**Background**

Concrete contractors who cast floors and yards still strike off most of the surface by hand, from boards set with a level. They need a ride-on, laser-guided boom screed. It stands beside the pour, reaches out over the wet concrete and draws a head back, which leaves the surface struck off, level and compacted. About 60 machines a year are wanted.

**Goals**

- Finish a strip 3 m wide in one pass. Its far edge lies at least 5.5 m ahead of the line on which the machine's front stands.
- Keep the surface within 3 mm of the laser plane.
- Draw the head at 0.25 m/s or more against 5 kN of drag, in concrete with stones up to 20 mm.
- Stand safely at full reach with 30 kg of concrete clinging to the head.
- Move sideways to the next strip without turning round.
- Travel at 5 km/h, and climb a 1 in 5 ramp with the operator aboard.

**Constraints**

- Mass: 2400 kg at most.
- Length: 5.0 m on the trailer with the head on. Width: 2.1 m through a gate with the head off.
- The seat carries an operator of 1200 N.
- No outside power. The electrics are 12 V, like the contractors' other plant.
- The bought laser receivers clamp on round masts of 38 to 49 mm, and must sit at least 1.6 m above the finished surface.
- One stop button halts all movement, and nothing may sink when power is lost.
- The machine works in slurry and rain, and is hosed down daily.
- The maker is a small plant builder with a plate and welding shop. It has no foundry and no press tools, and relies on simple jigs for repeat work.

---

**1. What decides the machine: a long reach from a light frame**

The worst case is full reach, with 30 kg on the head and the plow loaded by 5 kN. A counterweight would use up the 2400 kg, so the support must move forward instead.

- On its wheels, the machine would tip about the front axle, 430 mm behind the front legs.
- About the front feet I estimate 27.5 kN m holding against 20.2 kN m from the boom and 1.8 from the clinging concrete, a surplus of 5.5. Moving the tipping line back costs 20.9 kN × 0.43 m = 9.0 kN m, and the machine falls over.
- So three hydraulic legs carry it at work: two at the front, 1540 mm apart, and one 2540 mm behind. The engine, oil tank and battery sit at the tail.

The drag also tries to slide the machine toward the pour. That needs a grip of 5 / 20.9 = 0.24 at the feet.

**2. A boom that reaches 6 m and folds into 4.4 m**

With the boom home, the vibrator's far edge is 0.6 m ahead of the legs. A single moving section would need 4.9 m of stroke and about 0.9 m of overlap, so 5.8 m of tube on a 5.0 m trailer. Two moving sections of 2740 mm stroke each solve it.

- The tubes are S355: housing 300 × 250 × 8, middle 240 × 180 × 5, inner 180 × 140 × 4. At full stroke their rollers still stand 895 and 930 mm apart.
- Where the middle tube leaves the housing it bends to about 21.9 kN m / 250 cm³ = 88 MPa, clinging concrete included. The tail rollers ask more: they bend the walls over them to 240 MPa at most, against a yield of 355.
- Rollers carry the sections. Acetal pads guide them sideways, and shims take up the rolled tubes' stray width.

**3. One cylinder and two ropes**

A second boom cylinder would put some 48 kg out on the moving boom. Instead, one 50/35 cylinder moves the middle section, and two 8 mm ropes make the inner section follow at the same rate.

- The head moves twice as far as the cylinder, so 5 kN of drag asks 10 kN plus friction. At the 145 bar of a pass the cylinder pulls 1001 mm² × 14.5 MPa = 14.5 kN.
- Its push is relieved at 70 bar, which gives 13.7 kN. The extended rod, as a pinned column 2.79 m long, buckles at about 19.6 kN.
- The sheaves have a pitch circle of 144 mm, 18 rope diameters.

**4. Lowering, grade and pitch are separate jobs**

Two long cylinders at the head's ends could both lower and level it, but they would add weight where it hurts most. I use one 45/25 cylinder with 400 mm stroke for lowering, and two short ones, 980 mm apart, for ±40 mm of grade. The lowering cylinder follows the boom's sag, so the grade cylinders stay near mid stroke for the laser.

- Two chromed 42CrMo4 guide tubes, 50 mm outside and 35 inside, take the drag. Fully down, each bends to 2.5 kN × 0.90 m / 9325 mm³ = 241 MPa, or 350 with the head stalled, against a yield of 650.
- At 145 bar the pitch cylinder pushes 18.2 kN on a 290 mm lever, 5.3 kN m. The drag asks 5 kN × 0.99 m = 5.0 kN m, and the head's weight adds to that. The lock valve holds the pitch, but the losses in the lines leave too little to correct it under full drag. The controller then raises the pump to 180 bar, for 22.6 kN and 6.6 kN m before those losses, and this is to be tested.
- Slide posts between acetal pads take the drag off the grade rods, which then only lift.

**5. The head: light, and meant to clear its own surplus**

- The 230 × 50 × 4 beam is aluminium, 17.4 kg. In steel it would weigh 50.6 kg, and the extra 33 exceeds the whole allowance for clinging concrete.
- The plow leaves 3.15 mm for the auger to remove. At 0.3 m/s that is 2.8 l/s. The 127 mm auger carries up to 4.3 l/s at 250 rpm, so its flight must run two thirds full. If it doesn't do so in trials, the plow must be set lower.
- The auger runs 41 mm under the beam, twice the largest stone.
- Two eccentric weights give 0.0296 kg m × (314 rad/s)² = 2.9 kN at 3000 rpm. Rubber buffers hold the vibrator plate.
- The receivers sit on 45 mm staffs.

**6. Wheels that turn through 180 degrees**

Each of the four wheels has its own vane actuator and hydraulic motor. Turned across, they carry the machine straight to the next strip. An ordinary steered axle would have to shunt.

- Steering: a 300 mm tyre with 7.2 kN on it and a grip of 0.7 resists with about 0.7 × 7.2 × 0.3 / 4 = 0.38 kN m. The actuator is rated at 0.7.
- Drive: 4 × 600 N m / 0.305 m = 7.9 kN. The ramp asks 22.3 kN × (0.196 + 0.05 for rolling) = 5.5 kN.
- The kingpin runs in two taper roller bearings. The wheel motor's own bearings carry the wheel.

**7. Power and lines**

A pass needs 51 l/min at 145 bar, 12.3 kW. At 12 V that would be over 1000 A, so the machine is diesel-hydraulic: a 16 kW engine, a 25 cm³ pump and proportional valves. 12 V serves the starter, valve coils, controls, sensors, lights and cooler fan.

Pressure, return and drain hoses and one harness enter the housing, turn round a roller of 93 mm line radius and run inside the inner section to the nose. Nothing hangs in the concrete, and springs keep their loop taut. A manifold on the carriage feeds the head.

**8. Making 60 a year**

- Plates are laser-cut, mostly in S355. Threads are tapped in jigs. The pin bores of paired lugs are reamed in line after welding, because welding moves them.
- Beams are sawn tube. Covers and tanks are folded sheet.
- Pins, kingpins, hubs and sheaves are turned. Pin shanks are then ground.
- The vibrator plate is a bought extrusion, since nobody can weld inside four closed cells 3 m long.
- Engine, pump, motors, cylinders, valves, bearings, tyres, foot boards, seat and electronics are bought, except the driver board for the head's valves.

**9. Assembly and service**

1. Weld the frame, ream and paint it, and fit the legs.
2. Build both axles complete and bolt them under the frame.
3. Fit the tail sheave and its rope to the middle section, slide it in and fit the housing's roller plates. Bolt both ropes to the inner section's tail, slide it in and fit the middle one's plates and the travel pin, then the ropes' outer ends and the cylinder.
4. Pin on the carriage, lift beam and head.
5. Fit the engine bay, tanks, cooler and cabinet.
6. Lower the station on, fit the side manifolds, lay the lines, then fit the side covers and stow the foot boards.
7. Bleed, zero the sensors, and test the stops and stability.

A boom hose is renewed from the nose, drawing a cord in behind it. The head comes off at two pins, five quick couplers and its sensor plugs.

**10. Check against the brief**

- Strip width 3 m: to be tested at the edges. The plow covers 3.12 m and the vibrator 3.05 m, but the auger's flight is 2.92 m long and leaves 38 mm on each side for the vibrator to press down. If the edges stand high, the flight must be longer.
- Reach 5.5 m: met from the line of the front legs. The plow's edge starts 5.57 m out, and the vibrator's far edge stands at 6.08 m. On soft ground the boards' front edges lie 0.2 m ahead of that line, and from them the plow starts 5.37 m out: missed by 0.13 m, if the buyer counts from the boards. He must be asked, and each section's stroke would then have to grow by 65 mm.
- Within 3 mm of the laser: to be tested, once the sag of the beam's ends is worked out.
- 0.25 m/s at 5 kN: not shown yet. There is flow for 0.3 m/s, but the friction of rollers and ropes and the lines' losses must be worked out. They may take 4.5 of the cylinder's 14.5 kN.
- 20 mm stones: met, 41 mm of room over the auger and 34 mm at its outlet.
- Standing with 30 kg on the head: estimated at 1.25 times, to be tested. The controller allows full reach only on three loaded legs.
- Sideways travel: met, every wheel turns 90 degrees either way.
- 5 km/h: met, 6.3 km/h at 55 rpm.
- 1 in 5 ramp: met by calculation, where the ground gives grip.
- Mass: met, 2154 kg.
- Length: met, 4.40 m over the metal and under 4.6 m with the hose loops.
- Width with the head off: met, 1.85 m with the wheels straight.
- Seat, 1200 N: to be tested. Its deck rests on an arm from the housing.
- Receivers: met, 45 mm staffs, 1.82 m above the surface.
- 12 V and no outside power: met.
- 60 a year without foundry or press tools: no part made here is cast or pressed, but the hours per machine are still to be worked out.
- Stop and holding: to be tested. The relay cuts all coils and fuel, lock and counterbalance valves hold the cylinders, and spring brakes hold the wheels.
- Slurry and washing: to be tested. Wipers and seals guard the guides and kingpins.

Weak spots that stay open:

- Nothing more may be added to the head.
- A front foot puts about 10 kN on 201 cm², 0.5 MPa, so soft ground needs boards. A foot that sinks at full reach can tip the machine, and with the boom home the rear one carries more: 20.9 kN × 1.5 m / 2.54 m = 12.3 kN, with the centre of gravity an estimated 1.5 m behind the front legs. So the machine carries a polyethylene board of 400 × 400 × 50 mm for every foot, stowed on the front leg beam: 12.3 kN / 1570 cm² = 0.08 MPa, once its ribs have sunk in. Steel grips plain polyethylene with only about 0.2 and would slide at 0.2 × 20.9 = 4.2 kN of drag, so each foot stands in a recess 12 mm deep, and the ribs hold the board in the ground. A stalled head's 7.3 kN asks a grip of 7.3 / 20.9 = 0.35 there, which is to be tested. On a hard floor the ribs find no hold, and the feet must stand on it without boards. Their steel needs the same 0.35, and rubber soles if a wet floor gives less. A board reaches 200 mm ahead of its leg, and the plow comes home only 90 mm ahead. So where the surface lies less than 50 mm above the ground, the head must be lifted 110 mm before home.
- The ropes wear and must be inspected. If the one that pulls in parts on a ramp, the inner section rolls out with the head, so for travel a 25 mm pin locks it to the middle section, which the cylinder holds. If someone pushes the boom out with the pin in, it bends to 13.7 kN × 27 mm / 1534 mm³ = 241 MPa, against a yield of 345. For work it is parked in the same hole, the other way round.
- One central shaker doesn't swing a 3 m plate evenly. The first machine gets a strain gauge at the shaker's weld. Before release, the swing of the ends and the weld's fatigue life must be calculated; if either falls short, two smaller shakers must replace it.
- Boom pressure must stay at 145 bar in a pass. A stalled head then pulls 7.3 kN, which together with the head's weight loads the pitch cylinder close to its 210 bar. This is to be tested. The drag alone takes 198 bar, so the weight's share must be calculated first, and a larger pitch cylinder fitted if it doesn't fit in. The pump's full 180 bar in the boom would overload it, so a relief valve on the boom cylinder holds its pull line at 145.

design.py (build123d, millimetres) builds the pieces and their assembly, and ends with product, the parts list, where each made piece names the folder of its shop programs. Its other words: bodies: what moves as one, the first standing still; joins: how the copies of a body hold; joints: a tree, each at 0 in the pose drawn; loops: pins that close a linkage; couples: gears, screws, belts and cables; springs: their two ends; cables: drawn only; order: each copy with the way it comes from, and how far; show: about six seconds of the product at work; carries: the load of its use; yearly: how many are made in a year; spec: the ratings, loads, sizes and flows of such a product; drives: what moves each axis; tools: tool points with their payload. Part 1 of 7:

FILE: design.py
"""Laser-guided boom screed: four steered wheels, three legs, a two-section roller boom and a 3 m auger head."""

import math
from collections import defaultdict
from contextlib import contextmanager
from types import SimpleNamespace

from build123d import *

# Sizes hold for the machine on its wheels, boom in and head up; x runs from the front legs to the tail.

# ---- the working pose
RAISED = 180  # on its legs
BOOM_OUT = 2180  # each section
HEAD_DOWN = 360
CRAB = -90  # all four wheels stand across

# ---- fits
PIN_PLAY = 0.05  # ground pins in reamed holes and lined bushes
END_PLAY = 0.5  # beside rollers, eyes and shimmed pads
TUBE_PLAY = 2.5  # at the rollers and pads that don't carry: a rolled tube's height strays by 1.5
PITCH = {3: 0.5, 4: 0.7, 5: 0.8, 6: 1, 8: 1.25, 10: 1.5, 12: 1.75, 16: 2, 20: 2.5, 24: 3}
CLEAR = {3: 3.4, 4: 4.5, 5: 5.5, 6: 6.6, 8: 9, 10: 11, 12: 13.5, 16: 17.5}
CLIP = {16: (15.2, 1, 2.2), 20: (19, 1.2, 2.4), 25: (23.9, 1.2, 2.6), 30: (28.6, 1.5, 3.3)}  # snap rings in DIN 471 grooves: groove, thickness, width
PIN_END = 5  # beyond the lugs

# ---- boom
BOOM_Z, BOOM_STROKE = 985, 2740
HOUSING_W, HOUSING_H, HOUSING_WALL, HOUSING_X, HOUSING_L = 300, 250, 8, -20, 3805  # its tail has room for the rope's sheave
MIDDLE_W, MIDDLE_H, MIDDLE_WALL, MIDDLE_X, MIDDLE_L = 240, 180, 5, -200, 3740
INNER_W, INNER_H, INNER_WALL, INNER_X, INNER_L = 180, 140, 4, -380, 3710
TRACK_PLUGS = [(760 + 260 * k, 25) for k in range(5)]  # flush in the middle section's left side: the inner section's track is greased through their holes
HOUSING_END_T = 6
BELLY_Z, BACK_Z = BOOM_Z - HOUSING_H / 2, BOOM_Z + HOUSING_H / 2
ROPE_WINDOW_X, ROPE_WINDOW_D, HOSE_WINDOW_X, HOSE_WINDOW_D = 648, 110, 755, 140
CHEEK_L, CHEEK_H, CHEEK_T, CHEEK_BACK = 90, 150, 15, 50  # its middle lies so far behind a mouth
CHEEK_BOLTS = [(x, z) for x in (-23, 23) for z in (-55, 0, 55)]
TRAVEL_PIN, TRAVEL_PIN_Z, TRAVEL_PIN_IN, TRAVEL_PIN_PARKED, TRAVEL_KEEPER_T, TRAVEL_KNOB = 25, 27.5, 70, 28, 6, 46  # between the right cheek's bolts; pads, shims and plates are alike on both sides, and so all have its hole
ROLLER_PLATE_T, MOUTH_ROLLER_X = 12, -35  # ahead of a mouth
ROLLER_D, ROLLER_BORE, AXLE_D, BUSH_D, BUSH_L = 60, 32, 30, 34, 30
SIDE_PAD_L, SIDE_PAD_H, SIDE_PAD_T, SIDE_PAD_BOLT, SHIM_T = 56, 100, 44.5, 28, 2
CHEEK_OUT = CHEEK_T + SHIM_T  # from a tube's side to its roller plate
TOP_PAD_L, TOP_PAD_W, TOP_PAD_T, TOP_PAD_Y, TOP_PAD_BOLT = 80, 30, 12.5, 67, 22
TAIL_T, TAIL_LAP, PACKER_T, MIDDLE_WHEEL_X, INNER_WHEEL_X = 10, 60, 20, 40, 105  # the tail rollers lie so far behind their tubes
MIDDLE_TAIL_Z = HOUSING_H / 2 - HOUSING_WALL - ROLLER_D / 2
INNER_TAIL_Z = MIDDLE_H / 2 - MIDDLE_WALL - ROLLER_D / 2
MIDDLE_TAIL_W, INNER_TAIL_W = MIDDLE_W - 2 * (MIDDLE_WALL + PACKER_T), INNER_W - 2 * INNER_WALL
MIDDLE_WHEEL_W, INNER_WHEEL_W = 30, 20  # each runs beside a web, on the flat that the largest corner of EN 10219 leaves: at full reach the wall over it bends to 240 MPa at most
BUTTON_D, BUTTON_STEM, BUTTON_DEPTH, BUTTON_PLAY = 40, 16, 15, 1.5
MIDDLE_AXLE_L, INNER_AXLE_L = MIDDLE_TAIL_W + 2 * (MIDDLE_WHEEL_W + 2 * END_PLAY), INNER_TAIL_W + 2 * (INNER_WHEEL_W + 2 * END_PLAY)
SHELF_LOW, SHELF_HIGH, SHELF_T, SHELF_X = -55, 43, 10, 110  # the turns of rope and hoses lie between two shelves
TURN_X, TURN_Y, TURN_Z, BULKHEAD_X, BULKHEAD_T, OUT_ROPE_Z, TERMINAL_HOLE = 162, 60, 32, 62, 12, 74, 10.5
DRUM_X, DRUM_Y, DRUM_R, DRUM_D, DRUM_TOP = 85, -38, 93, 200, 21  # 1/2 in compact hose for 200 bar, with a wear cover, may bend to R70; the harness has a strain member
KEEPER_PIN, KEEPER_GAP, KEEPER_ANGLES = 16, 5, (-30, 8)  # two pins stand so close to the rim that no line gets out of its groove; the second also keeps the rope in its sheave
BOOM_LINES = {"pressure": (19, -37), "return": (19, -15), "drain": (9, 2), "harness": (9, 13.5)}  # diameter and height of what feeds the head
LINES_Z, CLAMP_X, CLAMP_L, CLAMP_T, CLAMP_BITE, CLAMP_BOLTS_Z = -15, 665, 20, 25, 1, (-58, 29)
HOSE_GUIDE_X, HOSE_GUIDE_T, HOSE_GUIDE_BOLTS_Z = 25, 20, (-42, 28)  # on the inner section's tail
HOSE_GUIDE_HOLES = {"pressure": (55, -20), "return": (17, -16), "drain": (34, 8), "harness": (55, 11)}
HOSE_SPRING = SimpleNamespace(wire=3.5, outer=35, coils=45, free=540, fitted=330, stop=30)  # 230 N; 155 to 380 while the loop of 3.45 m grows by 2% or shrinks by 4%, and it then sags by 30 at most
LEAD_SPRING = SimpleNamespace(wire=1.6, outer=16, coils=25, free=150, fitted=85, stop=20)  # 60 N, for drain and harness, which no pressure stretches
ROPE_D, ROPE_Y, SHEAVE_R, SHEAVE_D, SHEAVE_W = 8, 42, 72, 156, 20  # the pitch circle is 18 rope diameters
SHEAVE_X, SHEAVE_Z = -62, 150  # from the middle section's mouth and axis
RAM_Z, RAM_D, RAM_PIN, RAM_EYE_W, RAM_TAIL_X, LEVEL_SENSOR_Y = 1220, 60, 25, 30, 2835, -85
CRADLE_X, CRADLE_T, CRADLE_BOLT_Y, CRADLE_BOLT_Z = 60, 12, 52, 21  # the strap is bolted over the cylinder's axis, clear of the rope's adjuster
HORN_T, HORN_BASE_T, RAM_BASE_T = 10, 20, 20
LIGHT_X, LIGHT_Z = -45, 195  # from the housing's mouth and axis
ANCHOR_X, ANCHOR_T, ANCHOR_LUG_T, ANCHOR_PAD_T, ANCHOR_BOLT_X, TAKE_UP = 612, 12, 15, 15, -55, 30

# ---- frame
LEG_Y, REAR_LEG_X, LEG_STROKE = 770, 2540, 500
LEG_PIN_Z, LEG_PIN, LEG_D, LEG_ROD, LEG_MOUTH_Z, FOOT_Z = 825, 30, 73, 40, 200, 150
LEG_OUT = FOOT_Z + RAISED
CHANNEL_W, CHANNEL_BACK, CHANNEL_FRONT, CHANNEL_T, CHANNEL_R, CHANNEL_Z = 100, 56, -50, 6, 8, 400
LEG_PORTS_Z, LEG_VALVE_Z, LEG_VALVE_W, LEG_VALVE_H, LEG_VALVE_X, LEG_PIPE_X = (715, 685), 690, 44, 84, 76, 41  # the lock valve looks out through the channel's back
LEG_GUIDE_T, LEG_GUIDE_W, LEG_GUIDE_FRONT, LEG_STRAP_X, LEG_STRAP_Y = 12, 164, -56, -38, 66  # the strap is bolted beside the channel, so that the plow passes 22 ahead of it with the boom in
LEG_BEAM_W, LEG_BEAM_H, LEG_BEAM_WALL, LEG_BEAM_L = 100, 120, 5, 1660
LEG_CAP_T, LEG_CAP_W, LEG_CAP_H = 5, LEG_BEAM_W - 4, LEG_BEAM_H - 4
FOOT_D, FOOT_T, FOOT_BOSS_D, FOOT_BOSS_L = 160, 10, 50, 32
FOOT_BOARD_W, FOOT_BOARD_T, FOOT_BOARD_SLOT, FOOT_BOARD_Y = 400, 50, (100, 30), 490  # for soft ground; stowed on the leg beam's right half
FOOT_RECESS_D, FOOT_RECESS, FOOT_BOARD_RIB, FOOT_BOARD_GROOVES = FOOT_D + 10, 12, 8, (-140, -70, 70, 140)  # steel would slide on plain polyethylene
OUTRIGGER_W, OUTRIGGER_H, OUTRIGGER_WALL, OUTRIGGER_Y = 60, 50, 5, 620
OUTRIGGER_XS, OUTRIGGER_BOLTS_Y, CRUSH_D = (760, 1320), (-450, -590), 16
SADDLE_L, SADDLE_W, SADDLE_T, AXLE_FLANGE_T = 250, 440, 15, 8
SADDLE_BOLTS = [(x, y) for x in (-107, 107) for y in (-190, 190)]
FLOOR_T, GUSSET_T = 3, 8

# ---- axles and wheels
AXLE_XS, TRACK, TYRE_D, TYRE_W = (430, 2130), 1550, 610, 300
AXLE_W, AXLE_H, AXLE_WALL, AXLE_L, AXLE_CAP_T = 170, 150, 6, 1710, 5
CLIP_Y, CLIP_Z, CLIP_T, CLIP_HOSES, PEEP_Y, PEEP_Z, PEEP_D = 496, 751, 26, 30, 728, 807, 22  # on the face toward the machine's middle: a hose clip, and a hole to look at the barrel's weld
AXLE_TOP = BELLY_Z - SADDLE_T - AXLE_FLANGE_T
BARREL_D, BARREL_L, BARREL_Z, BARREL_BOLT_R, BARREL_PLAY = 130, 160, 684, 55, 0.11
KING_BORE, KING_OD, KING_T = 50, 90, 21.75  # taper roller bearing 30210
KING_LOW_Z, KING_HIGH_Z = 698, 790
KING_FLANGE_D, KING_FLANGE_T, KING_BOLT_R, KING_SPIGOT, KING_SEAL_D, KING_END_D, KING_TOP = 125, 16, 48, 40, 62, 40, 915
KEY_W, KEY_H, KEY_L, KEY_Z = 12, 8, 63, 880  # DIN 6885
VANE_H, VANE_BLOCK_Y, SENSOR_BOLT_X = 76, 105, 32
MAGNET_L, MAGNET_H, MAGNET_GAP = 12, 6, 2  # the angle sensor reads a magnet in the kingpin's end
CAP_L, CAP_W, CAP_H, CAP_Y, CAP_BOLT_X = 160, 240, 126, 40, 20
CARRIER_W, FORK_SIDE_T, FORK_TOP_Z, FORK_TOP_T, MOTOR_PLATE_Y, MOTOR_PLATE_T = 160, 10, 656, 15, 170, 12
FORK_W, FORK_END, FORK_ARM_Z = CARRIER_W + 2 * SHIM_T, -72, (307, 376)  # over the tyre the fork is 69 deep: a wheel that scrubs with a grip of 0.7 bends it to 205 MPa, 240 at the highest setting
RIDE_STEP, RIDE_BOLTS_Y, RIDE_TOP, FORK_BACK_Y, FORK_BACK_T = 73, (198, 229), 256, 248, 6  # the wheel is bolted at one of three heights: 146 of ground clearance
WHEEL_MOTOR_D, WHEEL_MOTOR_BOLT = 118, 114
WHEEL_SHAFT, CONE, CONE_L, CONE_DRAW, CONE_KEY, CONE_THREAD_L = 38, 1 / 10, 58, 2, 6, 30  # DIN 1448 shaft end, M20 x 1.5: drawn on with 300 N m, the cone alone holds 1150 N m
BRAKE_VALVE_AT, BRAKE_VALVE_H, BRAKE_VALVE_BOLT, WHEEL_PORT_FACE = 107, 38, 20, 48
HUB_Y, HUB_L, HUB_D, HUB_PILOT, HUB_PILOT_L, HUB_FLANGE_T, STUD_CIRCLE, DISC_T = 24, 58, 145, 72, 10, 16, 114.3, 6
HUB_BORE, HUB_KEYWAY, HUB_WASHER_T = WHEEL_SHAFT - CONE * CONE_DRAW, 20.5, 6  # the hub stands over the cone's small end, and clear of any shoulder

# ---- boxes, tanks and engine bay
SKIN_T = 2
SIDE_BOX_X, SIDE_BOX_L, SIDE_BOX_Y, SIDE_BOX_TOP, SIDE_BOX_LOW = 1038, 1016, 640, 1095, 790
SIDE_BOX_NOSE, SIDE_BOX_SLOPE = 1005, 290  # the left cover's top falls to this height at its front, and so slides out under the deck
SIDE_BOX_STUDS, SIDE_BOX_STUD_Z, STUD_D, STUD_L = (-460, -230, 0, 230, 460), 835, 6, 15  # pressed in flush, and painted over
VALVE_HOOD_X, VALVE_HOOD_L, VALVE_HOOD_TOP = 1300, 1100, 1150
MANIFOLD_Y, MANIFOLD_L, MANIFOLD_W, MANIFOLD_H = 345, 320, 80, 110
VALVES_X = [52 * k - 130 for k in range(6)]
HEAD_VALVES = ("Fine valve", "Grade valve", "Valve", "Grade valve", "Valve", "Grade valve")  # tilt, lift, vibrator, right grade, auger, left grade
SIDE_VALVES = ("Fine valve", "Valve", "Valve", "Valve", "Valve", "Fine valve")  # front steering, front wheel, front leg, boom or rear leg, rear wheel, rear steering
MANIFOLD_BOLTS, MANIFOLD_BACK_BOLTS = [(x, y) for x in (-104, 104) for y in (-30, 30)], [(-104, 39), (104, 39)]
PORT_D, GALLERY_D, GALLERY_Y, SPOT_D, SPOT_DEPTH = 18, 16, 12, 28, 0.5  # all mouths to ISO 9974-1: a fine thread under a spot face for the fitting's seal
CAVITY = [(18.5, 39), (17.5, 60), (16.5, 77), (15.5, 95)]  # each bore and its depth; the seals enter them over 30 deg lead-ins, and pass no port at full squeeze
PORTS_Z, GALLERIES_Z, REAMED_OFF, LEAD_IN, PORT_THREAD = (39, 77), (20, 58), 0.3, 0.6, 15
TANK_T, TANK_FOOT_W, TANK_FOOT_L, TANK_FOOT_T, TANK_FOOT_BOLT, TANK_FOOT_X, SHELF_PLATE_T = 5, 40, 300, 15, 70, 70, 4
TANK_Z = BELLY_Z + SHELF_PLATE_T + TANK_FOOT_T
FUEL_X, FUEL_Y, FUEL_L, FUEL_W, FUEL_H = 1695, -450, 280, 380, 326
OIL_X, OIL_Y, OIL_L, OIL_W, OIL_H = 2890, -520, 310, 460, 364
NECK_D, FILTER_D, FILTER_AT, FILTER_BOLT, BOSS_D, BOSS_L, BOSS_BORE, BOSS_Z = 60, 90, (65, -110), 60, 40, 16, 22, 50  # the bosses are M22 x 1.5, ISO 9974-1
GAUGE_X, GAUGE_ZS, GAUGE_BOSS_T = 20, (90, 310), 10
DRAIN_X, HIGH_BOSS_Z = -90, 256  # the pump's case drain, and the fuel sender
FUEL_PLUG_AT, OIL_PLUG_AT, STUB_AT, STUB_D, STUB_WALL, STUB_L, STUB_IN = (110, 0), (-72, 185), (0, 185), 38, 2, 100, 25  # drain plugs, and the stub for the DN40 suction hose
TRAY_L, TRAY_W, TRAY_H, TRAY_Y, TRAY_ARM_X, COOLER_GAP = 440, 610, 45, -465, 135, 18
OIL_BOLTS = [(x * TRAY_ARM_X, y * TANK_FOOT_BOLT) for x in (-1, 1) for y in (-1, 1)]  # through cooler, outriggers and tray into the tank's feet
CABINET_X, CABINET_Y, CABINET_Z, CABINET_L, CABINET_W, CABINET_H = 2496, -525, 950, 432, 470, 350
CABINET_ARM_X, TAB, TAB_T, RISER_WALL = 130, 36, 6, 5
DOOR_BOLTS = [(x, CABINET_H / 2 + z) for x in (-196, 196) for z in (-155, 155)]
LEVEL_X, LEVEL_ZS = -80, (70, 290)
BATTERY_L, BATTERY_W, BATTERY_H, BATTERY_Y, STRAP_BOLT_X = 242, 175, 190, -110, 172  # size L2
CONTROLLER_AT, FUSE_BOX_AT, UNIT_BOLT_X = (-100, 230), (100, 230), 70
SWITCHES_AT, CABINET_SLOT, CABINET_SLOT_Z = [(-120, -150), (-40, -110)], (120, 60, 12), 85
BAY_X, BAY_Y, BAY_Z, BAY_L, BAY_W, BAY_H, BAY_T, BAY_LUG_T = 2800, 420, 700, 1000, 520, 578, 10, 15
BAY_BOLT_Y, BAY_BOLTS_Z, HOOD_BOLTS_Y, HOOD_BOLT_Z = 205, (905, 985, 1065), (-200, 200), 22
ENGINE_X, CRANK_Z, ENGINE_FEET = 2810, 900, [(x, y) for x in (-190, 190) for y in (-185, 185)]
RADIATOR_X, RADIATOR_BOLT_Y, SUCTION_X, HOSE_HOLE = 3210, 150, 2450, 70
BAY_LIP, BAY_WALL_Y, BAY_SLOT_AT, BAY_DRAIN_AT, DOOR_KNOBS_X, DOOR_KNOB_Z, DOOR_TOP = 60, BAY_Y - BAY_W / 2 + BAY_T + 0.3, (2750, 805), (2450, 1150), (-420, 420), 42, 556
STACK_AT, BREATHER_AT, HOOD_PLUGS_AT, HOOD_PLUG_D = (2800, 590), (2515, 278), [(3160, 345), (3160, 495)], 32  # the radiator is washed down through the plugs' holes
# Air comes in by 0.23 m2 of slots in the door, and leaves only through the core, by 0.11 m2: 0.55 m3/s lose 45 Pa in both, and carry 17 kW off with a rise of 27 K.
AIR_Y, AIR_Z, AIR_W, AIR_H, BAFFLE_W, RADIATOR_BACK = 10, 270, 360, 420, 25, 35  # the opening behind the radiator, from the middle of the cradle's floor
GRILLE_BOLTS = [(y, z * (AIR_H / 2 + 13)) for y in (-150, 0, 150) for z in (-1, 1)]
BUFFER_D = BUFFER_H = 50

# ---- operator's station
STATION_Y, STATION_OUT, STATION_T, WALL_T, EDGE_T = 190, 860, 3, 6, 5
FASCIA_X, FASCIA_Z, FASCIA_RIB_W, TREAD_Z, RISER_X, DECK_Z, DECK_END = -130, 820, 60, 903, 333, 1163, 960
STATION_BOLTS_X, STATION_BOLTS_Z = (110, 290), (945, 1055)
DECK_ARM_X, WALL_HOLE, SOCKET_HOLE = 900, (420, 1125), 30
RAIL_D, RAIL_WALL, RAIL_R, RAIL_TOP, RAIL_FOOT_T, RAIL_FOOT_BOLT, RAIL_LAP = 27, 3, 70, 1555, 6, 30, 25
FRONT_RAIL_Y, FRONT_RAIL_W, FRONT_RAIL_Z = -570, 480, 858
SIDE_RAIL_X, SIDE_RAIL_W, SIDE_RAIL_Z = 580, 280, 1122
SEAT_X, SEAT_Y, SEAT_BOLTS = 660, -560, [(x, y) for x in (-140, 140) for y in (-130, 130)]
STOP_AT, DISPLAY_X, DISPLAY_BOLTS_Z = (420, -255), 230, (1070, 1130)
DOCK_AT, DOCK_L, DOCK_W, DOCK_H, DOCK_BOLT_X = (630, -255), 240, 112, 45, 90  # for the radio console
HATCH, HATCH_SCREWS = [(-260, 1156), (-845, 1156), (-715, 916), (-380, 916)], [(-292, 1138), (-813, 1138), (-703, 936), (-392, 936)]  # on the riser
STEP_X, STEP_Z, STEP_W, STEP_H, STEP_DEPTH, STEP_T = 205, 700, 240, 48, 50, 6
STEP_Y, STEP_BOLTS_Y, STEP_BOLT_Z, BRACKET_BOLTS_Z = -925, (13, 37), 672, (840, 882)  # from its outer edge
LEG_GUARD_BOLTS = [(-673, 870), (-716, 870)]

# ---- carriage and lift beam
PIVOT_X, PIVOT_Z, PIVOT_D, NOSE_T, NOSE_L = -455, 860, 30, 10, 112
TILT_Y, TILT_Z, TILT_BASE_X, TILT_ROD_X, TILT_PIN, TILT_EYE_W, TILT_STROKE, TILT_LUG_T, TILT_BASE_T = -70, 1150, -315, -542, 16, 20, 76, 8, 20
CARRIAGE_Y, CARRIAGE_T, CARRIAGE_X, CARRIAGE_Z, CARRIAGE_L, CARRIAGE_H, FACE_T, WEB_T = 102.5, 12, -497, 780, 162, 320, 15, 6
GUIDE_X, GUIDE_Y, GUIDE_D, GUIDE_TOP, GUIDE_CAP_T = -385, 250, 50, 1512, 8
GUIDE_BORE, GUIDE_SEAT, GUIDE_PLUG_L, WIPER_D, WIPER_T, GUIDE_FLANGE_T = 35, 36, 32, 58, 7, 10
SLEEVE_D, SLEEVE_BORE, SLEEVE_Z, SLEEVE_L, GUIDE_BUSH_L, GUIDE_PLAY, KEEPER_Z = 70, 58, 770, 190, 45, 0.4, 20
POST_W, POST_WALL, POST_TOP, POST_PORTS_Z = 70, 4, 1290, (1205, 1170)
POST_X = CARRIAGE_X - FACE_T - POST_W / 2
LIFT_TOP_Z, LIFT_EYE_Z, LIFT_PIN, LIFT_EYE_W, LIFT_STROKE = 1255, 715, 20, 25, 400
BEAM_W, BEAM_WALL, BEAM_L, BEAM_Z, BEAM_END_T, BEAM_WINDOW = 110, 4, 1144, 695, 8, 86
COUPLERS_AT, COUPLER_L, COUPLER_TAIL, INLET_L = [(-82, 25), (-82, -25), (-82, -70)], 88, 32, 30  # the lowest is for the vibrator's case drain
GRADE_Y, GRADE_D, GRADE_BOLT, GRADE_SEAT_T, GRADE_PIN_Z, GRADE_PIN, GRADE_EYE_W, GRADE_STROKE = 490, 70, 76, 10, 520, 20, 40, 80
GRADE_FLANGE_T, GRADE_EYE_PLAY, WASHER_T, GRADE_BLOCK, GRADE_SLIP = 11, 2, 3, 32, 5
SLIDE_W, SLIDE_WALL, SLIDE_TOP, STRIP_W, STRIP_T, STRIP_L = 60, 4, 845, 44, 2, 285  # the slides that take the head's drag
SLIDE_BOX_L, SLIDE_BOX_W, SLIDE_BOX_WALL, SLIDE_BOX_Z, SLIDE_BOX_H = 100, 140, 6, 610, 190
SLIDE_PAD_L, SLIDE_PAD_H, SLIDE_BOLT_Y = 114, 35, 44  # 5 kN of drag press a pad with 7.5 kN, 5 MPa; each slide then rubs with 1.3 kN
SLIDE_X, SLIDE_PAD_T = GUIDE_X + (BEAM_W + SLIDE_BOX_L) / 2, (SLIDE_BOX_L - SLIDE_W - END_PLAY) / 2 - SLIDE_BOX_WALL - STRIP_T
SLIDE_PADS_Z = (SLIDE_PAD_H / 2, SLIDE_BOX_H - SLIDE_PAD_H / 2)
TIP_BLOCK_X, TIP_BLOCK_Y, TIP_BLOCK_Z = CARRIAGE_X - FACE_T - MANIFOLD_W / 2, 43, 940
BOX_Y, BOX_Z, BOX_W, BOX_H, BOX_DEPTH, BOX_BOLT_Z = 190, 868, 124, 160, 42, 68
BOARD_W, BOARD_H, BOARD_T, BOARD_POST = 100, 116, 1.6, 10
BOARD_HOLES = [(x, y) for x in (-45, 45) for y in (-53, 53)]
LID_SCREWS = [(x, y) for x in (-55, 55) for y in (-73, 73)]

# ---- head
SOLE_Z = 270  # the finished surface, with the head up
HEAD_X, HEAD_Z, HEAD_W, HEAD_H, HEAD_WALL, HEAD_L, HEAD_CAP_T, END_T = -230, 470, 230, 50, 4, 3020, 15, 8  # welded from aluminium, for each kilogram here needs 3.6 of the frame to hold it
DECK_TOP, HEAD_END = HEAD_Z + HEAD_H / 2, HEAD_L / 2 + HEAD_CAP_T
SKIRT_H, SKIRT_T = 85, 3
END_BOLTS_X, WING_BOLTS, END_LOW = (-50, 5, 60), [(-100, -75), (-100, -145)], -180
AUGER_X, AUGER_D, AUGER_TUBE, AUGER_WALL, AUGER_L, FLIGHT_T, FLIGHT_TURNS = -225, 127, 76.1, 3, 2950, 3, 23
AUGER_Z = SOLE_Z + 6.35 + AUGER_D / 2  # it leaves 1/4 in for the vibrator to press down, and runs 41 under the beam, twice the largest stone
PLOW_EDGE = 9.5  # at 0.3 m/s the plow leaves the auger 2.8 l/s of the 4.3 that its flight carries
OUTLET_LOW = 36  # under the auger's axis: both end plates stop there, 34 over the grade
AUGER_SHAFT, AUGER_PLUG, AUGER_COLLAR = 25.4, 20, 8  # SAE A motor
COUPLING_D, COUPLING_HUB, COUPLING_L, COUPLING_AT, AUGER_KEY_W, AUGER_KEY_H, AUGER_KEY_L = 65, 35, 90, 3, 8, 7, 28  # jaw coupling, size 28; DIN 6885 key
AUGER_KEY_X, MOUNT_W, MOUNT_H, MOUNT_T, MOTOR_SHAFT_L = 8.5, 160, 106, 6, 56
MOUNT_L = COUPLING_AT + COUPLING_L - COUPLING_HUB + MOTOR_SHAFT_L
UCFL205 = SimpleNamespace(length=130, width=68, bolts=99, hole=16, flange=14, hub=27, middle=16, top=35.8, long=34.1, seat=52, rim=33.7, bore=25, shaft=24.98)  # the auger's bearing unit
UCFL204 = SimpleNamespace(length=113, width=60, bolts=90, hole=12, flange=12, hub=25.5, middle=15, top=33.3, long=31, seat=47, rim=28.2, bore=20, shaft=19.98)  # the shaker's
INSERT_W = 17
SAE_A, SAE_AA = 106.4, 82.6  # between the bolts of the motors' flanges
PLOW_L, PLOW_T, PLOW_TOP, PLOW_PAD_T, PLOW_BOLTS_Y, PLOW_WING_BOLTS = 3120, 3, 505, 15, [450 * k for k in range(-3, 4)], [(-1505, 420), (-1505, 360)]
PLOW_X, PLOW_FLANGE, PLOW_LIP = HEAD_X + HEAD_W / 2 + PLOW_PAD_T, 22, 10  # with the boom in, the flange passes the legs' guides and the lip their feet
PLOW_WING, MOTOR_WING, WING_GUSSET_L, WING_GUSSET_Z = (170, -75), ((-126, 0), (-275, 274)), 150, 385
RIB_T, RIB_GAP, LUG_T, YOKE_LUG_T, ARM_Y, RIB_Y = 6, SLIDE_W, 10, 15, 950, 1330
VIBRATOR_X, VIBRATOR_H, VIBRATOR_L, VIBRATOR_CAP_T = -495, 40, 3050, 3
BUFFER_X, BUFFER_BLOCK_H, BUFFER_BLOCK_L, BUFFER_BLOCK_W, SHIELD_BOLT_Y, ARM_FOOT_T, ARM_TIE = 60, 40, 180, 60, 21, 10, (-140, 5)
SHAKER_X, SHAKER_Z, SHAKER_L, SHAKER_W, SHAKER_BASE_H, SHAKER_T, SHAKER_TOP, SHAKER_BOLT_X = -500, 490, 160, 80, 45, 15, 585, 32
GUARD_T, GUARD_FOOT_W, GUARD_BOLTS_Z, GUARD_SCREW_Z, SHAKER_FOOT_L, SHAKER_FOOT_T, SHAKER_FOOT_H = 3, 400, (100, 255), 24, 130, 15, 36
GUARD_SCREWS_Y, SHAKER_FOOT_Y = (75, 125, 175), 125
GUARD_L, GUARD_W, GUARD_H = SHAKER_L + 1, SHAKER_W + 2 * SHAKER_T + 10, SHAKER_TOP - SOLE_Z - VIBRATOR_H + 1
WEIGHT_D, WEIGHT_T, WEIGHT_THROW, ROTOR_D, ROTOR_BORE = 100, 15, 16, 36, 16  # 3 kN at 3000 rpm
MAST_X, MAST_Y, SOCKET_W, SOCKET_WALL, SOCKET_L, KNOB_Z, KNOB_BOSS_T = -270, 1480, 50, 5.5, 205, 180, 12
MAST_FOOT_W, MAST_FOOT_T, MAST_WALL = 90, 8, 3
MAST_Z = DECK_TOP + MAST_FOOT_T
MAST_D, MAST_L, STAFF_D, STAFF_WALL, STAFF_Z, STAFF_L, RECEIVER_Z = 38, 1170, 45, 3, 1335, 1005, 2090
COLLAR_D, COLLAR_L = 64, 56
TILT_SENSOR_AT, TILT_SENSOR_BOLT = (-260, -230), 50

VIBRATOR_SECTION = [(-105, 0), (85, 0), (105, 13), (105, VIBRATOR_H), (-105, VIBRATOR_H)]  # its leading edge is raised
CELL_LOW, CELL_TOP = 3, 36
VIBRATOR_CELLS = [[(fore, CELL_LOW), (aft, CELL_LOW), (aft, CELL_TOP), (fore, CELL_TOP)] for fore, aft in ((-102, -79), (-76, -1.5), (1.5, 76))]
VIBRATOR_CELLS += [[(79, CELL_LOW), (84, CELL_LOW), (102, 15), (102, CELL_TOP), (79, CELL_TOP)]]  # a web stands under the shaker's feet and under each end of its base

PINS = {  # diameter, and width over the lugs
    "Housing axle": (AXLE_D, HOUSING_W + 2 * (CHEEK_OUT + ROLLER_PLATE_T)),
    "Middle axle": (AXLE_D, MIDDLE_W + 2 * (CHEEK_OUT + ROLLER_PLATE_T)),
    "Turn pin": (AXLE_D, SHELF_HIGH - SHELF_LOW + 2 * SHELF_T),
    "Keeper pin": (KEEPER_PIN, SHELF_HIGH - SHELF_LOW + 2 * SHELF_T),
    "Ram pin": (RAM_PIN, RAM_EYE_W + 2 * (END_PLAY + HORN_T)),
    "Leg pin": (LEG_PIN, CHANNEL_W),
    "Pivot pin": (PIVOT_D, 2 * (CARRIAGE_Y + CARRIAGE_T)),
    "Tilt pin": (TILT_PIN, TILT_EYE_W + 2 * (END_PLAY + TILT_LUG_T)),
    "Post pin": (LIFT_PIN, POST_W),
    "Lift pin": (LIFT_PIN, LIFT_EYE_W + 2 * (END_PLAY + LUG_T)),
    "Grade pin": (GRADE_PIN, GRADE_EYE_W + 2 * (GRADE_EYE_PLAY + YOKE_LUG_T + WASHER_T)),
}

UP, DOWN, AFT, FORE, RIGHT, LEFT = (Vector(v) for v in ((0, 0, 1), (0, 0, -1), (1, 0, 0), (-1, 0, 0), (0, 1, 0), (0, -1, 0)))
STANDING = (Align.CENTER, Align.CENTER, Align.MIN)
BOTH = (-1, 1)


# ======================================================================== sketch and feature helpers


def outline(*corners, r=0, mode=Mode.ADD):
    """A polygon in the open sketch. A corner's third number is its radius, or its chamfer if negative; r holds for the others."""
    spots, edges, ends = [Vector(*c[:2]) for c in corners], [], []
    for k, (corner, p) in enumerate(zip(corners, spots)):
        size = corner[2] if len(corner) > 2 else r
        a, b = (spots[k - 1] - p).normalized(), (spots[(k + 1) % len(spots)] - p).normalized()
        half = math.radians(a.get_angle(b)) / 2
        back = size / math.tan(half) if size > 0 else -size
        ends.append((p + a * back, p + b * back))
        if size > 0:
            edges.append(Edge.make_three_point_arc(p + a * back, p + (a + b).normalized() * (size / math.sin(half) - size), p + b * back))
        elif size < 0:
            edges.append(Edge.make_line(*ends[-1]))
    edges += [Edge.make_line(a[1], b[0]) for a, b in zip(ends, ends[1:] + ends[:1]) if (a[1] - b[0]).length > 1e-6]
    add(Face(Wire.combine(edges)[0]), mode=mode)


def strip(t, *corners, r=None):
    """The section of bent sheet: one face runs through the corners, the metal lies to the left of it; r is the inside radius."""
    spots, near, far, r = [Vector(*c) for c in corners], [], [], r or t
    ways = [(b - a).normalized() for a, b in zip(spots, spots[1:])]
    for p, a, b in zip(spots, ways[:1] + ways, ways + ways[-1:]):
        q, turn = p + UP.cross(a + b) * (t / (1 + a.dot(b))), a.cross(b).Z
        near.append((p.X, p.Y, 0 if abs(turn) < 1e-9 else r + t * (turn > 0)))
        far.append((q.X, q.Y, 0 if abs(turn) < 1e-9 else r + t * (turn < 0)))
    outline(*near, *far[::-1])


def hollow(w, h, wall):
    """The section of a rectangular tube."""
    RectangleRounded(w, h, 2 * wall)
    RectangleRounded(w - 2 * wall, h - 2 * wall, wall, mode=Mode.SUBTRACT)


def ring_play(grip):
    """Beside each ring of a pin: lugs are welded against a spacer, but a tube's width strays."""
    return 0.2 if grip < POST_W else END_PLAY


def ring(outside, inside):
    Circle(outside / 2)
    Circle(inside / 2, mode=Mode.SUBTRACT)


def holes(d, *spots):
    with Locations(*spots):
        Circle(d / 2, mode=Mode.SUBTRACT)


def slots(length, width, *spots, turn=0):
    with Locations(*spots):
        SlotOverall(length, width, rotation=turn, mode=Mode.SUBTRACT)


def window(w, h, r, *spots):
    with Locations(*spots):
        RectangleRounded(w, h, r, mode=Mode.SUBTRACT)


def round_bar(d, length, way, *spots, mode=Mode.ADD):
    with Locations(*[Plane(spot, z_dir=way).location for spot in spots]):
        Cylinder(d / 2, length, align=STANDING, mode=mode)


def drill(d, depth, way, *spots):
    round_bar(d, depth, way, *spots, mode=Mode.SUBTRACT)


def tap(d, depth, way, *spots):
    """A blind tapped hole, drilled three pitches deeper than its thread."""
    drill(d, depth, way, *spots)
    drill(round(d - PITCH[d], 1), depth + 3 * PITCH[d], way, *spots)


def block(x0, x1, y0, y1, z0, z1, edge=0, mode=Mode.ADD):
    solid = Solid.make_box(x1 - x0, y1 - y0, z1 - z0, Plane((x0, y0, z0)))
    add(solid.fillet(edge, solid.edges()) if edge else solid, mode=mode)


def circle_of(count, radius, start=0):
    return [(radius * math.cos(math.radians(start + 360 * k / count)), radius * math.sin(math.radians(start + 360 * k / count))) for k in range(count)]


def square_of(side):
    return [(x * side / 2, y * side / 2) for x in BOTH for y in BOTH]


def tray(length, width, t, walls, r=None):
    """Folded sheet: a floor on z = 0, and walls of these heights on +x, +y, -x and -y (0: none). The corners stay open."""
    reach, bend = (length / 2, width / 2, length / 2, width / 2), t + (r or t)
    flat = [a - bend * bool(h) for a, h in zip(reach, walls)]
    wide = [a - (t + 0.3) * bool(h) for a, h in zip(reach, walls)]
    with BuildPart() as folded:
        block(-flat[2], flat[0], -flat[3], flat[1], 0, t)
        for k, high in enumerate(walls):
            if high:
                with BuildPart(mode=Mode.PRIVATE) as wall:
                    with BuildSketch(Plane.XZ.offset(-flat[(k + 1) % 4])):
                        strip(t, (flat[k], 0), (reach[k], 0), (reach[k], bend), r=r)
                    extrude(amount=flat[k - 1] + flat[(k + 1) % 4])
                    block(reach[k] - t, reach[k], -wide[k - 1], wide[(k + 1) % 4], bend, high)
                add(wall.part, rotation=(0, 0, 90 * k))
    return folded.part


def turned(*corners):
    """A piece of revolution about z, from its half section: (diameter, z), or (diameter, z, chamfer)."""
    with BuildPart() as piece:
        with BuildSketch(Plane.XZ):
            outline(*[(c[0] / 2, c[1], -c[2] if len(c) > 2 else 0) for c in corners])
        revolve(axis=Axis.Z)
    return piece.part


def box_tube(w, h, wall, length, plane, both=False):
    with BuildPart() as tube:
        with BuildSketch(plane):
            hollow(w, h, wall)
        extrude(amount=length / 2 if both else length, both=both)
    return tube.part


def round_tube(outside, inside, length):
    with BuildPart() as tube:
        with BuildSketch():
            ring(outside, inside)
        extrude(amount=length)
    return tube.part


# ======================================================================== frame


def make_housing_tube():
    """The machine's spine; both boom sections run in it."""
    side = HOUSING_W / 2
    with BuildPart() as tube:
        add(box_tube(HOUSING_W, HOUSING_H, HOUSING_WALL, HOUSING_L, Plane.YZ))
        drill(ROPE_WINDOW_D, HOUSING_WALL, LEFT, (ROPE_WINDOW_X - HOUSING_X, side, TURN_Z))
        drill(HOSE_WINDOW_D, HOUSING_WALL, RIGHT, (HOSE_WINDOW_X - HOUSING_X, -side, LINES_Z))
        drill(6, HOUSING_WALL, RIGHT, *[(CLAMP_X - HOUSING_X, -side, z) for z in CLAMP_BOLTS_Z])
    return tube.part


def make_housing_end():
    with BuildPart() as plate:
        with BuildSketch():
            RectangleRounded(HOUSING_W + 14, HOUSING_H + 14, 18)
            window(160, 90, 30, (0, 0))  # hand hole
        extrude(amount=HOUSING_END_T)
    return plate.part


def make_cheek_pad():
    with BuildPart() as plate:
        with BuildSketch():
            RectangleRounded(CHEEK_L, CHEEK_H, 8)
            holes(12, *CHEEK_BOLTS)
            holes(TRAVEL_PIN + 1, (0, TRAVEL_PIN_Z))
        extrude(amount=CHEEK_T)
    return plate.part


def make_cheek_shim():
    """Picked from 0.5 to 3 thick, it sets a roller plate to its roller's length whatever the tube's width, which strays by 1.8"""
    with BuildPart() as plate:
        with BuildSketch():
            RectangleRounded(CHEEK_L, CHEEK_H, 8)
            holes(CLEAR[12], *CHEEK_BOLTS)
            holes(TRAVEL_PIN + 7, (0, TRAVEL_PIN_Z))
        extrude(amount=SHIM_T)
    return plate.part


def make_leg_beam():
    return box_tube(LEG_BEAM_W, LEG_BEAM_H, LEG_BEAM_WALL, LEG_BEAM_L, Plane.XZ, both=True)


def leg_beam_end(top):
    """It keeps the tube square while a leg twists it; top is its height over the tube's axis."""
    side, low = LEG_CAP_W / 2, -LEG_CAP_H / 2
    with BuildPart() as plate:
        with BuildSketch():
            outline((-side, low), (side, low), (side, top), (-side, top), r=8)
            holes(8, (0, -45))  # drain and vent
        extrude(amount=LEG_CAP_T)
    return plate.part


def make_leg_beam_cap():
    """Shuts the leg beam's right end"""
    return leg_beam_end(LEG_CAP_H / 2)


def make_tread_rest():
    """Shuts the leg beam's left end, and the station's tread lies on it"""
    return leg_beam_end(TREAD_Z - STATION_T - BELLY_Z + LEG_BEAM_H / 2)


def make_leg_channel():
    with BuildPart() as channel:
        with BuildSketch():
            strip(CHANNEL_T, (CHANNEL_FRONT, -CHANNEL_W / 2), (CHANNEL_BACK, -CHANNEL_W / 2), (CHANNEL_BACK, CHANNEL_W / 2), (CHANNEL_FRONT, CHANNEL_W / 2), r=CHANNEL_R)
        extrude(amount=BELLY_Z - CHANNEL_Z)
        drill(LEG_PIN, CHANNEL_W, RIGHT, (0, -CHANNEL_W / 2, LEG_PIN_Z - CHANNEL_Z))
        with BuildSketch(Plane.YZ):
            with Locations((0, LEG_VALVE_Z - CHANNEL_Z)):
                RectangleRounded(LEG_VALVE_W + 8, LEG_VALVE_H + 10, 6)
        extrude(amount=CHANNEL_BACK, mode=Mode.SUBTRACT)
    return channel.part


def make_leg_guide():
    """Open to the front, like the channel; the notch is for the cylinder's feed pipe."""
    side, waist = LEG_GUIDE_W / 2, CHANNEL_W / 2 + 14
    half = [(LEG_GUIDE_FRONT, side), (-10, side, 15), (20, waist, 15), (CHANNEL_BACK + 12, waist, 15)]
    with BuildPart() as plate:
        with BuildSketch():
            outline(*[(c[0], -c[1], *c[2:]) for c in half], *half[::-1], r=8)
            slots(2 * CHANNEL_W + LEG_D + 0.4, LEG_D + 0.4, (-CHANNEL_W, 0))
            slots(40, 14, (LEG_PIPE_X - 13, 0))
            holes(10, (LEG_STRAP_X, LEG_STRAP_Y), (LEG_STRAP_X, -LEG_STRAP_Y))
        extrude(amount=LEG_GUIDE_T)
    return plate.part


def make_leg_strap():
    """Bolted under the guide, it shuts the cylinder in."""
    side = LEG_GUIDE_W / 2
    with BuildPart() as plate:
        with BuildSketch():
            outline((LEG_GUIDE_FRONT, -side), (-10, -side), (-10, side), (LEG_GUIDE_FRONT, side), r=8)
            holes(LEG_D + 0.4, (0, 0))
            holes(CLEAR[10], (LEG_STRAP_X, LEG_STRAP_Y), (LEG_STRAP_X, -LEG_STRAP_Y))
        extrude(amount=LEG_GUIDE_T)
    return plate.part


def make_foot_plate():
    with BuildPart() as plate:
        with BuildSketch():
            Circle(FOOT_D / 2)
            holes(10, (0, 0))  # drain
        extrude(amount=FOOT_T)
    return plate.part


def make_foot_boss():
    return turned((24, 0), (FOOT_BOSS_D, 0), (FOOT_BOSS_D, FOOT_BOSS_L, 2), (24, FOOT_BOSS_L))


def make_foot_board():
    """Goes under a foot on soft ground; its slot is for a hand, and for the post that it is stowed on"""
    with BuildPart() as plate:
        with BuildSketch():
            RectangleRounded(FOOT_BOARD_W, FOOT_BOARD_W, 20)
            slots(*FOOT_BOARD_SLOT, (0, 0), turn=90)
        extrude(amount=FOOT_BOARD_T)
        drill(FOOT_RECESS_D, FOOT_RECESS, DOWN, (0, 0, FOOT_BOARD_T))  # holds the foot
        for k in FOOT_BOARD_GROOVES:  # both ways, so that the ribs hold however the board is laid
            block(k - 10, k + 10, -FOOT_BOARD_W / 2, FOOT_BOARD_W / 2, 0, FOOT_BOARD_RIB, mode=Mode.SUBTRACT)
            block(-FOOT_BOARD_W / 2, FOOT_BOARD_W / 2, k - 10, k + 10, 0, FOOT_BOARD_RIB, mode=Mode.SUBTRACT)
    return plate.part


def make_foot_board_post():
    """It ends a little under the top board's recess, so that the knob clamps all three"""
    high = 3 * FOOT_BOARD_T - FOOT_RECESS - 4
    with BuildPart() as bar:
        block(-10, 10, -42, 42, 0, high)
        tap(10, 25, DOWN, (0, 0, high))
    return bar.part


def make_foot_board_keeper():
    with BuildPart() as plate:
        with BuildSketch():
            RectangleRounded(60, 130, 8)
            holes(CLEAR[10], (0, 0))
        extrude(amount=EDGE_T)
    return plate.part


def make_outrigger():
    return box_tube(OUTRIGGER_W, OUTRIGGER_H, OUTRIGGER_WALL, 2 * OUTRIGGER_Y, Plane.XZ, both=True)


def make_short_outrigger():
    with BuildPart() as tube:
        add(box_tube(OUTRIGGER_W, OUTRIGGER_H, OUTRIGGER_WALL, OUTRIGGER_Y + HOUSING_W / 2, Plane.XZ.offset(-HOUSING_W / 2)))
        drill(CRUSH_D + 0.1, OUTRIGGER_H, DOWN, *[(0, y, OUTRIGGER_H / 2) for y in OUTRIGGER_BOLTS_Y])
    return tube.part


def make_crush_sleeve():
    """Keeps a bolt from squashing the outrigger; its welds are dressed flush"""
    return round_tube(CRUSH_D, CLEAR[8], OUTRIGGER_H)


def make_axle_saddle():
    with BuildPart() as plate:
        with BuildSketch():
            RectangleRounded(SADDLE_L, SADDLE_W, 15)
            holes(12, *SADDLE_BOLTS)
        extrude(amount=SADDLE_T)
    return plate.part

def make_side_floor():
    edge = SIDE_BOX_Y - SKIN_T
    with BuildPart() as floor:
        with BuildSketch(Plane.YZ):
            strip(FLOOR_T, (edge, -45), (edge, FLOOR_T), (HOUSING_W / 2 + 2, FLOOR_T))
        extrude(amount=SIDE_BOX_L / 2, both=True)
        with BuildSketch():
            with Locations(*[(x, MANIFOLD_Y + y) for x, y in MANIFOLD_BOLTS]):
                Circle(CLEAR[10] / 2)
            with Locations((0, 490)):
                RectangleRounded(MANIFOLD_L, 150, 20)  # hoses
            with Locations((-390, 280), (390, 280)):
                RectangleRounded(130, 190, 20)
        extrude(amount=FLOOR_T, mode=Mode.SUBTRACT)
        drill(CLEAR[STUD_D], FLOOR_T, LEFT, *[(x, edge, SIDE_BOX_STUD_Z - BELLY_Z) for x in SIDE_BOX_STUDS])
    return floor.part


def make_tank_shelf():
    with BuildPart() as plate:
        with BuildSketch():
            RectangleRounded(FUEL_L - 60, TANK_FOOT_L + 20, 15)
            holes(CLEAR[8], *[(x * TANK_FOOT_X, y * TANK_FOOT_BOLT) for x in BOTH for y in BOTH])
            holes(BOSS_D + 10, FUEL_PLUG_AT)
        extrude(amount=SHELF_PLATE_T)
    return plate.part


def make_tank_tray():
    with BuildPart() as pan:
        add(tray(TRAY_L, TRAY_W, SHELF_PLATE_T, (TRAY_H, 0, TRAY_H, TRAY_H)))
        drill(CLEAR[8], SHELF_PLATE_T, UP, *[(x, OIL_Y - TRAY_Y + y, 0) for x, y in OIL_BOLTS])
        with BuildSketch():
            with Locations((0, TRAY_W / 2)):
                RectangleRounded(2 * TRAY_ARM_X - OUTRIGGER_W - 10, 2 * TRAY_W - 100, 20)  # for the cooler's air, the hoses and the drain plug
        extrude(amount=SHELF_PLATE_T, mode=Mode.SUBTRACT)
    return pan.part


def make_bay_lug():
    with BuildPart() as plate:
        with BuildSketch():
            outline((0, -110, 0), (85, -105), (85, 105), (0, 110, 0), r=12)
            holes(10, *[(BAY_BOLT_Y - HOUSING_W / 2, z - BOOM_Z) for z in BAY_BOLTS_Z])
        extrude(amount=BAY_LUG_T)
    return plate.part


def make_bay_shim():
    """Picked from 0.5 to 4 thick, it fills what folding, welding and paint leave between a lug and the engine's cradle"""
    with BuildPart() as plate:
        with BuildSketch():
            outline((25, -100), (85, -100), (85, 100), (25, 100), r=6)
            holes(CLEAR[10], *[(BAY_BOLT_Y - HOUSING_W / 2, z - BOOM_Z) for z in BAY_BOLTS_Z])
        extrude(amount=SHIM_T)
    return plate.part


def make_station_block():
    middle = sum(STATION_BOLTS_Z) / 2
    with BuildPart() as bar:
        block(-20, 20, 0, STATION_Y - HOUSING_W / 2, -80, 80)
        drill(12, STATION_Y - HOUSING_W / 2, RIGHT, *[(0, 0, z - middle) for z in STATION_BOLTS_Z])
    return bar.part


def make_ram_base():
    with BuildPart() as plate:
        with BuildSketch():
            RectangleRounded(200, HOUSING_W - 40, 15)
            holes(6, (TILT_SENSOR_BOLT, LEVEL_SENSOR_Y), (-TILT_SENSOR_BOLT, LEVEL_SENSOR_Y))
        extrude(amount=RAM_BASE_T)
    return plate.part


def make_ram_lug():
    high = RAM_Z - BACK_Z - RAM_BASE_T
    with BuildPart() as plate:
        with BuildSketch():
            outline((-85, 0), (85, 0), (85, 15, 10), (25, high + 28, 26), (-28, high + 28, 26), (-28, high - 40, 15), (-85, 15, 10))
            holes(RAM_PIN, (0, high))
        extrude(amount=HORN_T)
    return plate.part


def make_ram_cradle():
    """Carries the boom cylinder's front end, and anchors the rope that pulls the boom out."""
    high = RAM_Z - BACK_Z
    top = high + CRADLE_BOLT_Z + 16
    half = [(130, 0), (130, 15, 8), (68, top, 8), (RAM_D / 2 + 3, top, 3), (RAM_D / 2, high)]
    with BuildPart() as plate:
        with BuildSketch():
            outline(*half, *[(-c[0], *c[1:]) for c in half[::-1]])
            holes(RAM_D, (0, high))
            holes(10, *[(y * CRADLE_BOLT_Y, high + CRADLE_BOLT_Z) for y in BOTH])
            holes(CLEAR[10], (ROPE_Y, BOOM_Z + SHEAVE_Z + SHEAVE_R - BACK_Z))
        extrude(amount=CRADLE_T)
    return plate.part


def make_ram_strap():
    half = [(68, CRADLE_BOLT_Z - 15, 5), (68, CRADLE_BOLT_Z + 13, 15), (30, 48, 20)]
    with BuildPart() as plate:
        with BuildSketch():
            outline(*half, *[(-c[0], *c[1:]) for c in half[::-1]])
            holes(RAM_D, (0, 0))
            holes(CLEAR[10], *[(y * CRADLE_BOLT_Y, CRADLE_BOLT_Z) for y in BOTH])
        extrude(amount=6)
    return plate.part


def make_anchor_pad():
    with BuildPart() as plate:
        with BuildSketch():
            RectangleRounded(50, 80, 6)
            holes(12, (0, -20), (0, 20))
        extrude(amount=ANCHOR_PAD_T)
    return plate.part


def make_rope_anchor():
    with BuildPart() as plate:
        with BuildSketch():
            outline((ANCHOR_BOLT_X - 25, -40), (ANCHOR_LUG_T + 8, -40), (ANCHOR_LUG_T + 8, 40), (ANCHOR_BOLT_X - 25, 40), r=6)
            holes(CLEAR[12], (ANCHOR_BOLT_X, -20), (ANCHOR_BOLT_X, 20))
        extrude(amount=ANCHOR_T)
    return plate.part


def make_anchor_lug():
    """Reaches through the housing's window and holds the rope that pulls the boom in"""
    root = HOUSING_W / 2 + ANCHOR_PAD_T - TURN_Y - SHEAVE_R
    with BuildPart() as plate:
        with BuildSketch():
            outline((-9, -33, 8), (root, -33), (root, 33), (-9, 33, 8))
            holes(CLEAR[10], (0, 0))
        extrude(amount=ANCHOR_LUG_T)
    return plate.part


def make_leg_gusset():
    """Leads the rear leg's load out to the housing's walls"""
    root, end = CHANNEL_W / 2, HOUSING_W / 2 - 2 * HOUSING_WALL
    with BuildPart() as plate:
        with BuildSketch():
            outline((root, 0), (root, -160), (root + 12, -160, 5), (end, -12, 5), (end, 0))
        extrude(amount=GUSSET_T)
    return plate.part


# ======================================================================== boom


def make_middle_tube():
    with BuildPart() as tube:
        add(box_tube(MIDDLE_W, MIDDLE_H, MIDDLE_WALL, MIDDLE_L, Plane.YZ))
        drill(CLEAR[5], MIDDLE_WALL, DOWN, *[(CHEEK_BACK + x * TOP_PAD_BOLT, y * TOP_PAD_Y, MIDDLE_H / 2) for x in BOTH for y in BOTH])
        drill(10, MIDDLE_WALL, RIGHT, *[(x, -MIDDLE_W / 2, z) for x, z in TRACK_PLUGS])
        drill(TRAVEL_PIN + 1, MIDDLE_WALL, LEFT, (CHEEK_BACK, MIDDLE_W / 2, TRAVEL_PIN_Z))
    return tube.part


def make_inner_tube():
    with BuildPart() as tube:
        add(box_tube(INNER_W, INNER_H, INNER_WALL, INNER_L, Plane.YZ))
        with BuildSketch(Plane.XZ.offset(-INNER_W / 2)):
            with Locations((MIDDLE_X + CHEEK_BACK - INNER_X + 5, TRAVEL_PIN_Z)):
                SlotOverall(TRAVEL_PIN + 13, TRAVEL_PIN + 3)  # for the travel pin; its length allows for the ropes' stretch
        extrude(amount=INNER_WALL, mode=Mode.SUBTRACT)
    return tube.part


def roller_plate_holes(*axles):
    slots(17, CLEAR[12], *[(CHEEK_BACK + x, z) for x, z in CHEEK_BOLTS], turn=90)  # to level the section
    holes(CLEAR[10], (MOUTH_ROLLER_X, SIDE_PAD_BOLT), (MOUTH_ROLLER_X, -SIDE_PAD_BOLT))
    holes(AXLE_D, *axles)


def make_housing_roller_plate():
    across = (MIDDLE_H + ROLLER_D) / 2
    with BuildPart() as plate:
        with BuildSketch():
            outline((-70, -152, 28), (0, -152, 28), (30, -85, 20), (95, -80), (95, 80), (30, 85, 20), (0, 150, 30), (-25, 215), (-70, 215), r=12)
            roller_plate_holes((MOUTH_ROLLER_X, -across), (MOUTH_ROLLER_X, across + TUBE_PLAY))
            holes(CLEAR[8], (LIGHT_X, LIGHT_Z))
        extrude(amount=ROLLER_PLATE_T)
    return plate.part


def make_middle_roller_plate():
    ear = [(SHEAVE_X + 27, SHEAVE_Z + 32, 28), (SHEAVE_X - 33, SHEAVE_Z + 32, 28), (SHEAVE_X - 33, SHEAVE_Z - 43, 30)]
    with BuildPart() as plate:
        with BuildSketch():
            outline((-70, -132, 28), (0, -132, 28), (30, -82, 20), (95, -80), (95, 80), (30, 85, 20), *ear, (-70, 50, 30), r=12)
            roller_plate_holes((MOUTH_ROLLER_X, -(INNER_H + ROLLER_D) / 2), (SHEAVE_X, SHEAVE_Z))
            holes(TRAVEL_PIN + 7, (CHEEK_BACK, TRAVEL_PIN_Z))  # leaves room for the travel pin's weld
            holes(10, (CHEEK_BACK - TRAVEL_KNOB, TRAVEL_PIN_Z))
        extrude(amount=ROLLER_PLATE_T)
    return plate.part


def make_travel_pin():
    """Its long end locks the inner section to the middle one; for work it is turned round, and its short end stands in the same hole"""
    end = TRAVEL_KEEPER_T + TRAVEL_PIN_IN
    return turned((0, -TRAVEL_PIN_PARKED), (TRAVEL_PIN, -TRAVEL_PIN_PARKED, 2), (TRAVEL_PIN, end, 4), (0, end))


def make_travel_keeper():
    """Welded round the travel pin; a knob holds it to the roller plate either way round"""
    with BuildPart() as plate:
        with BuildSketch():
            Circle(17)
            with Locations((-TRAVEL_KNOB / 2, 0)):
                SlotCenterToCenter(TRAVEL_KNOB, 22)
            holes(TRAVEL_PIN + 0.2, (0, 0))
            slots(15, CLEAR[10], (-TRAVEL_KNOB, 0), turn=90)
        extrude(amount=TRAVEL_KEEPER_T)
    return plate.part
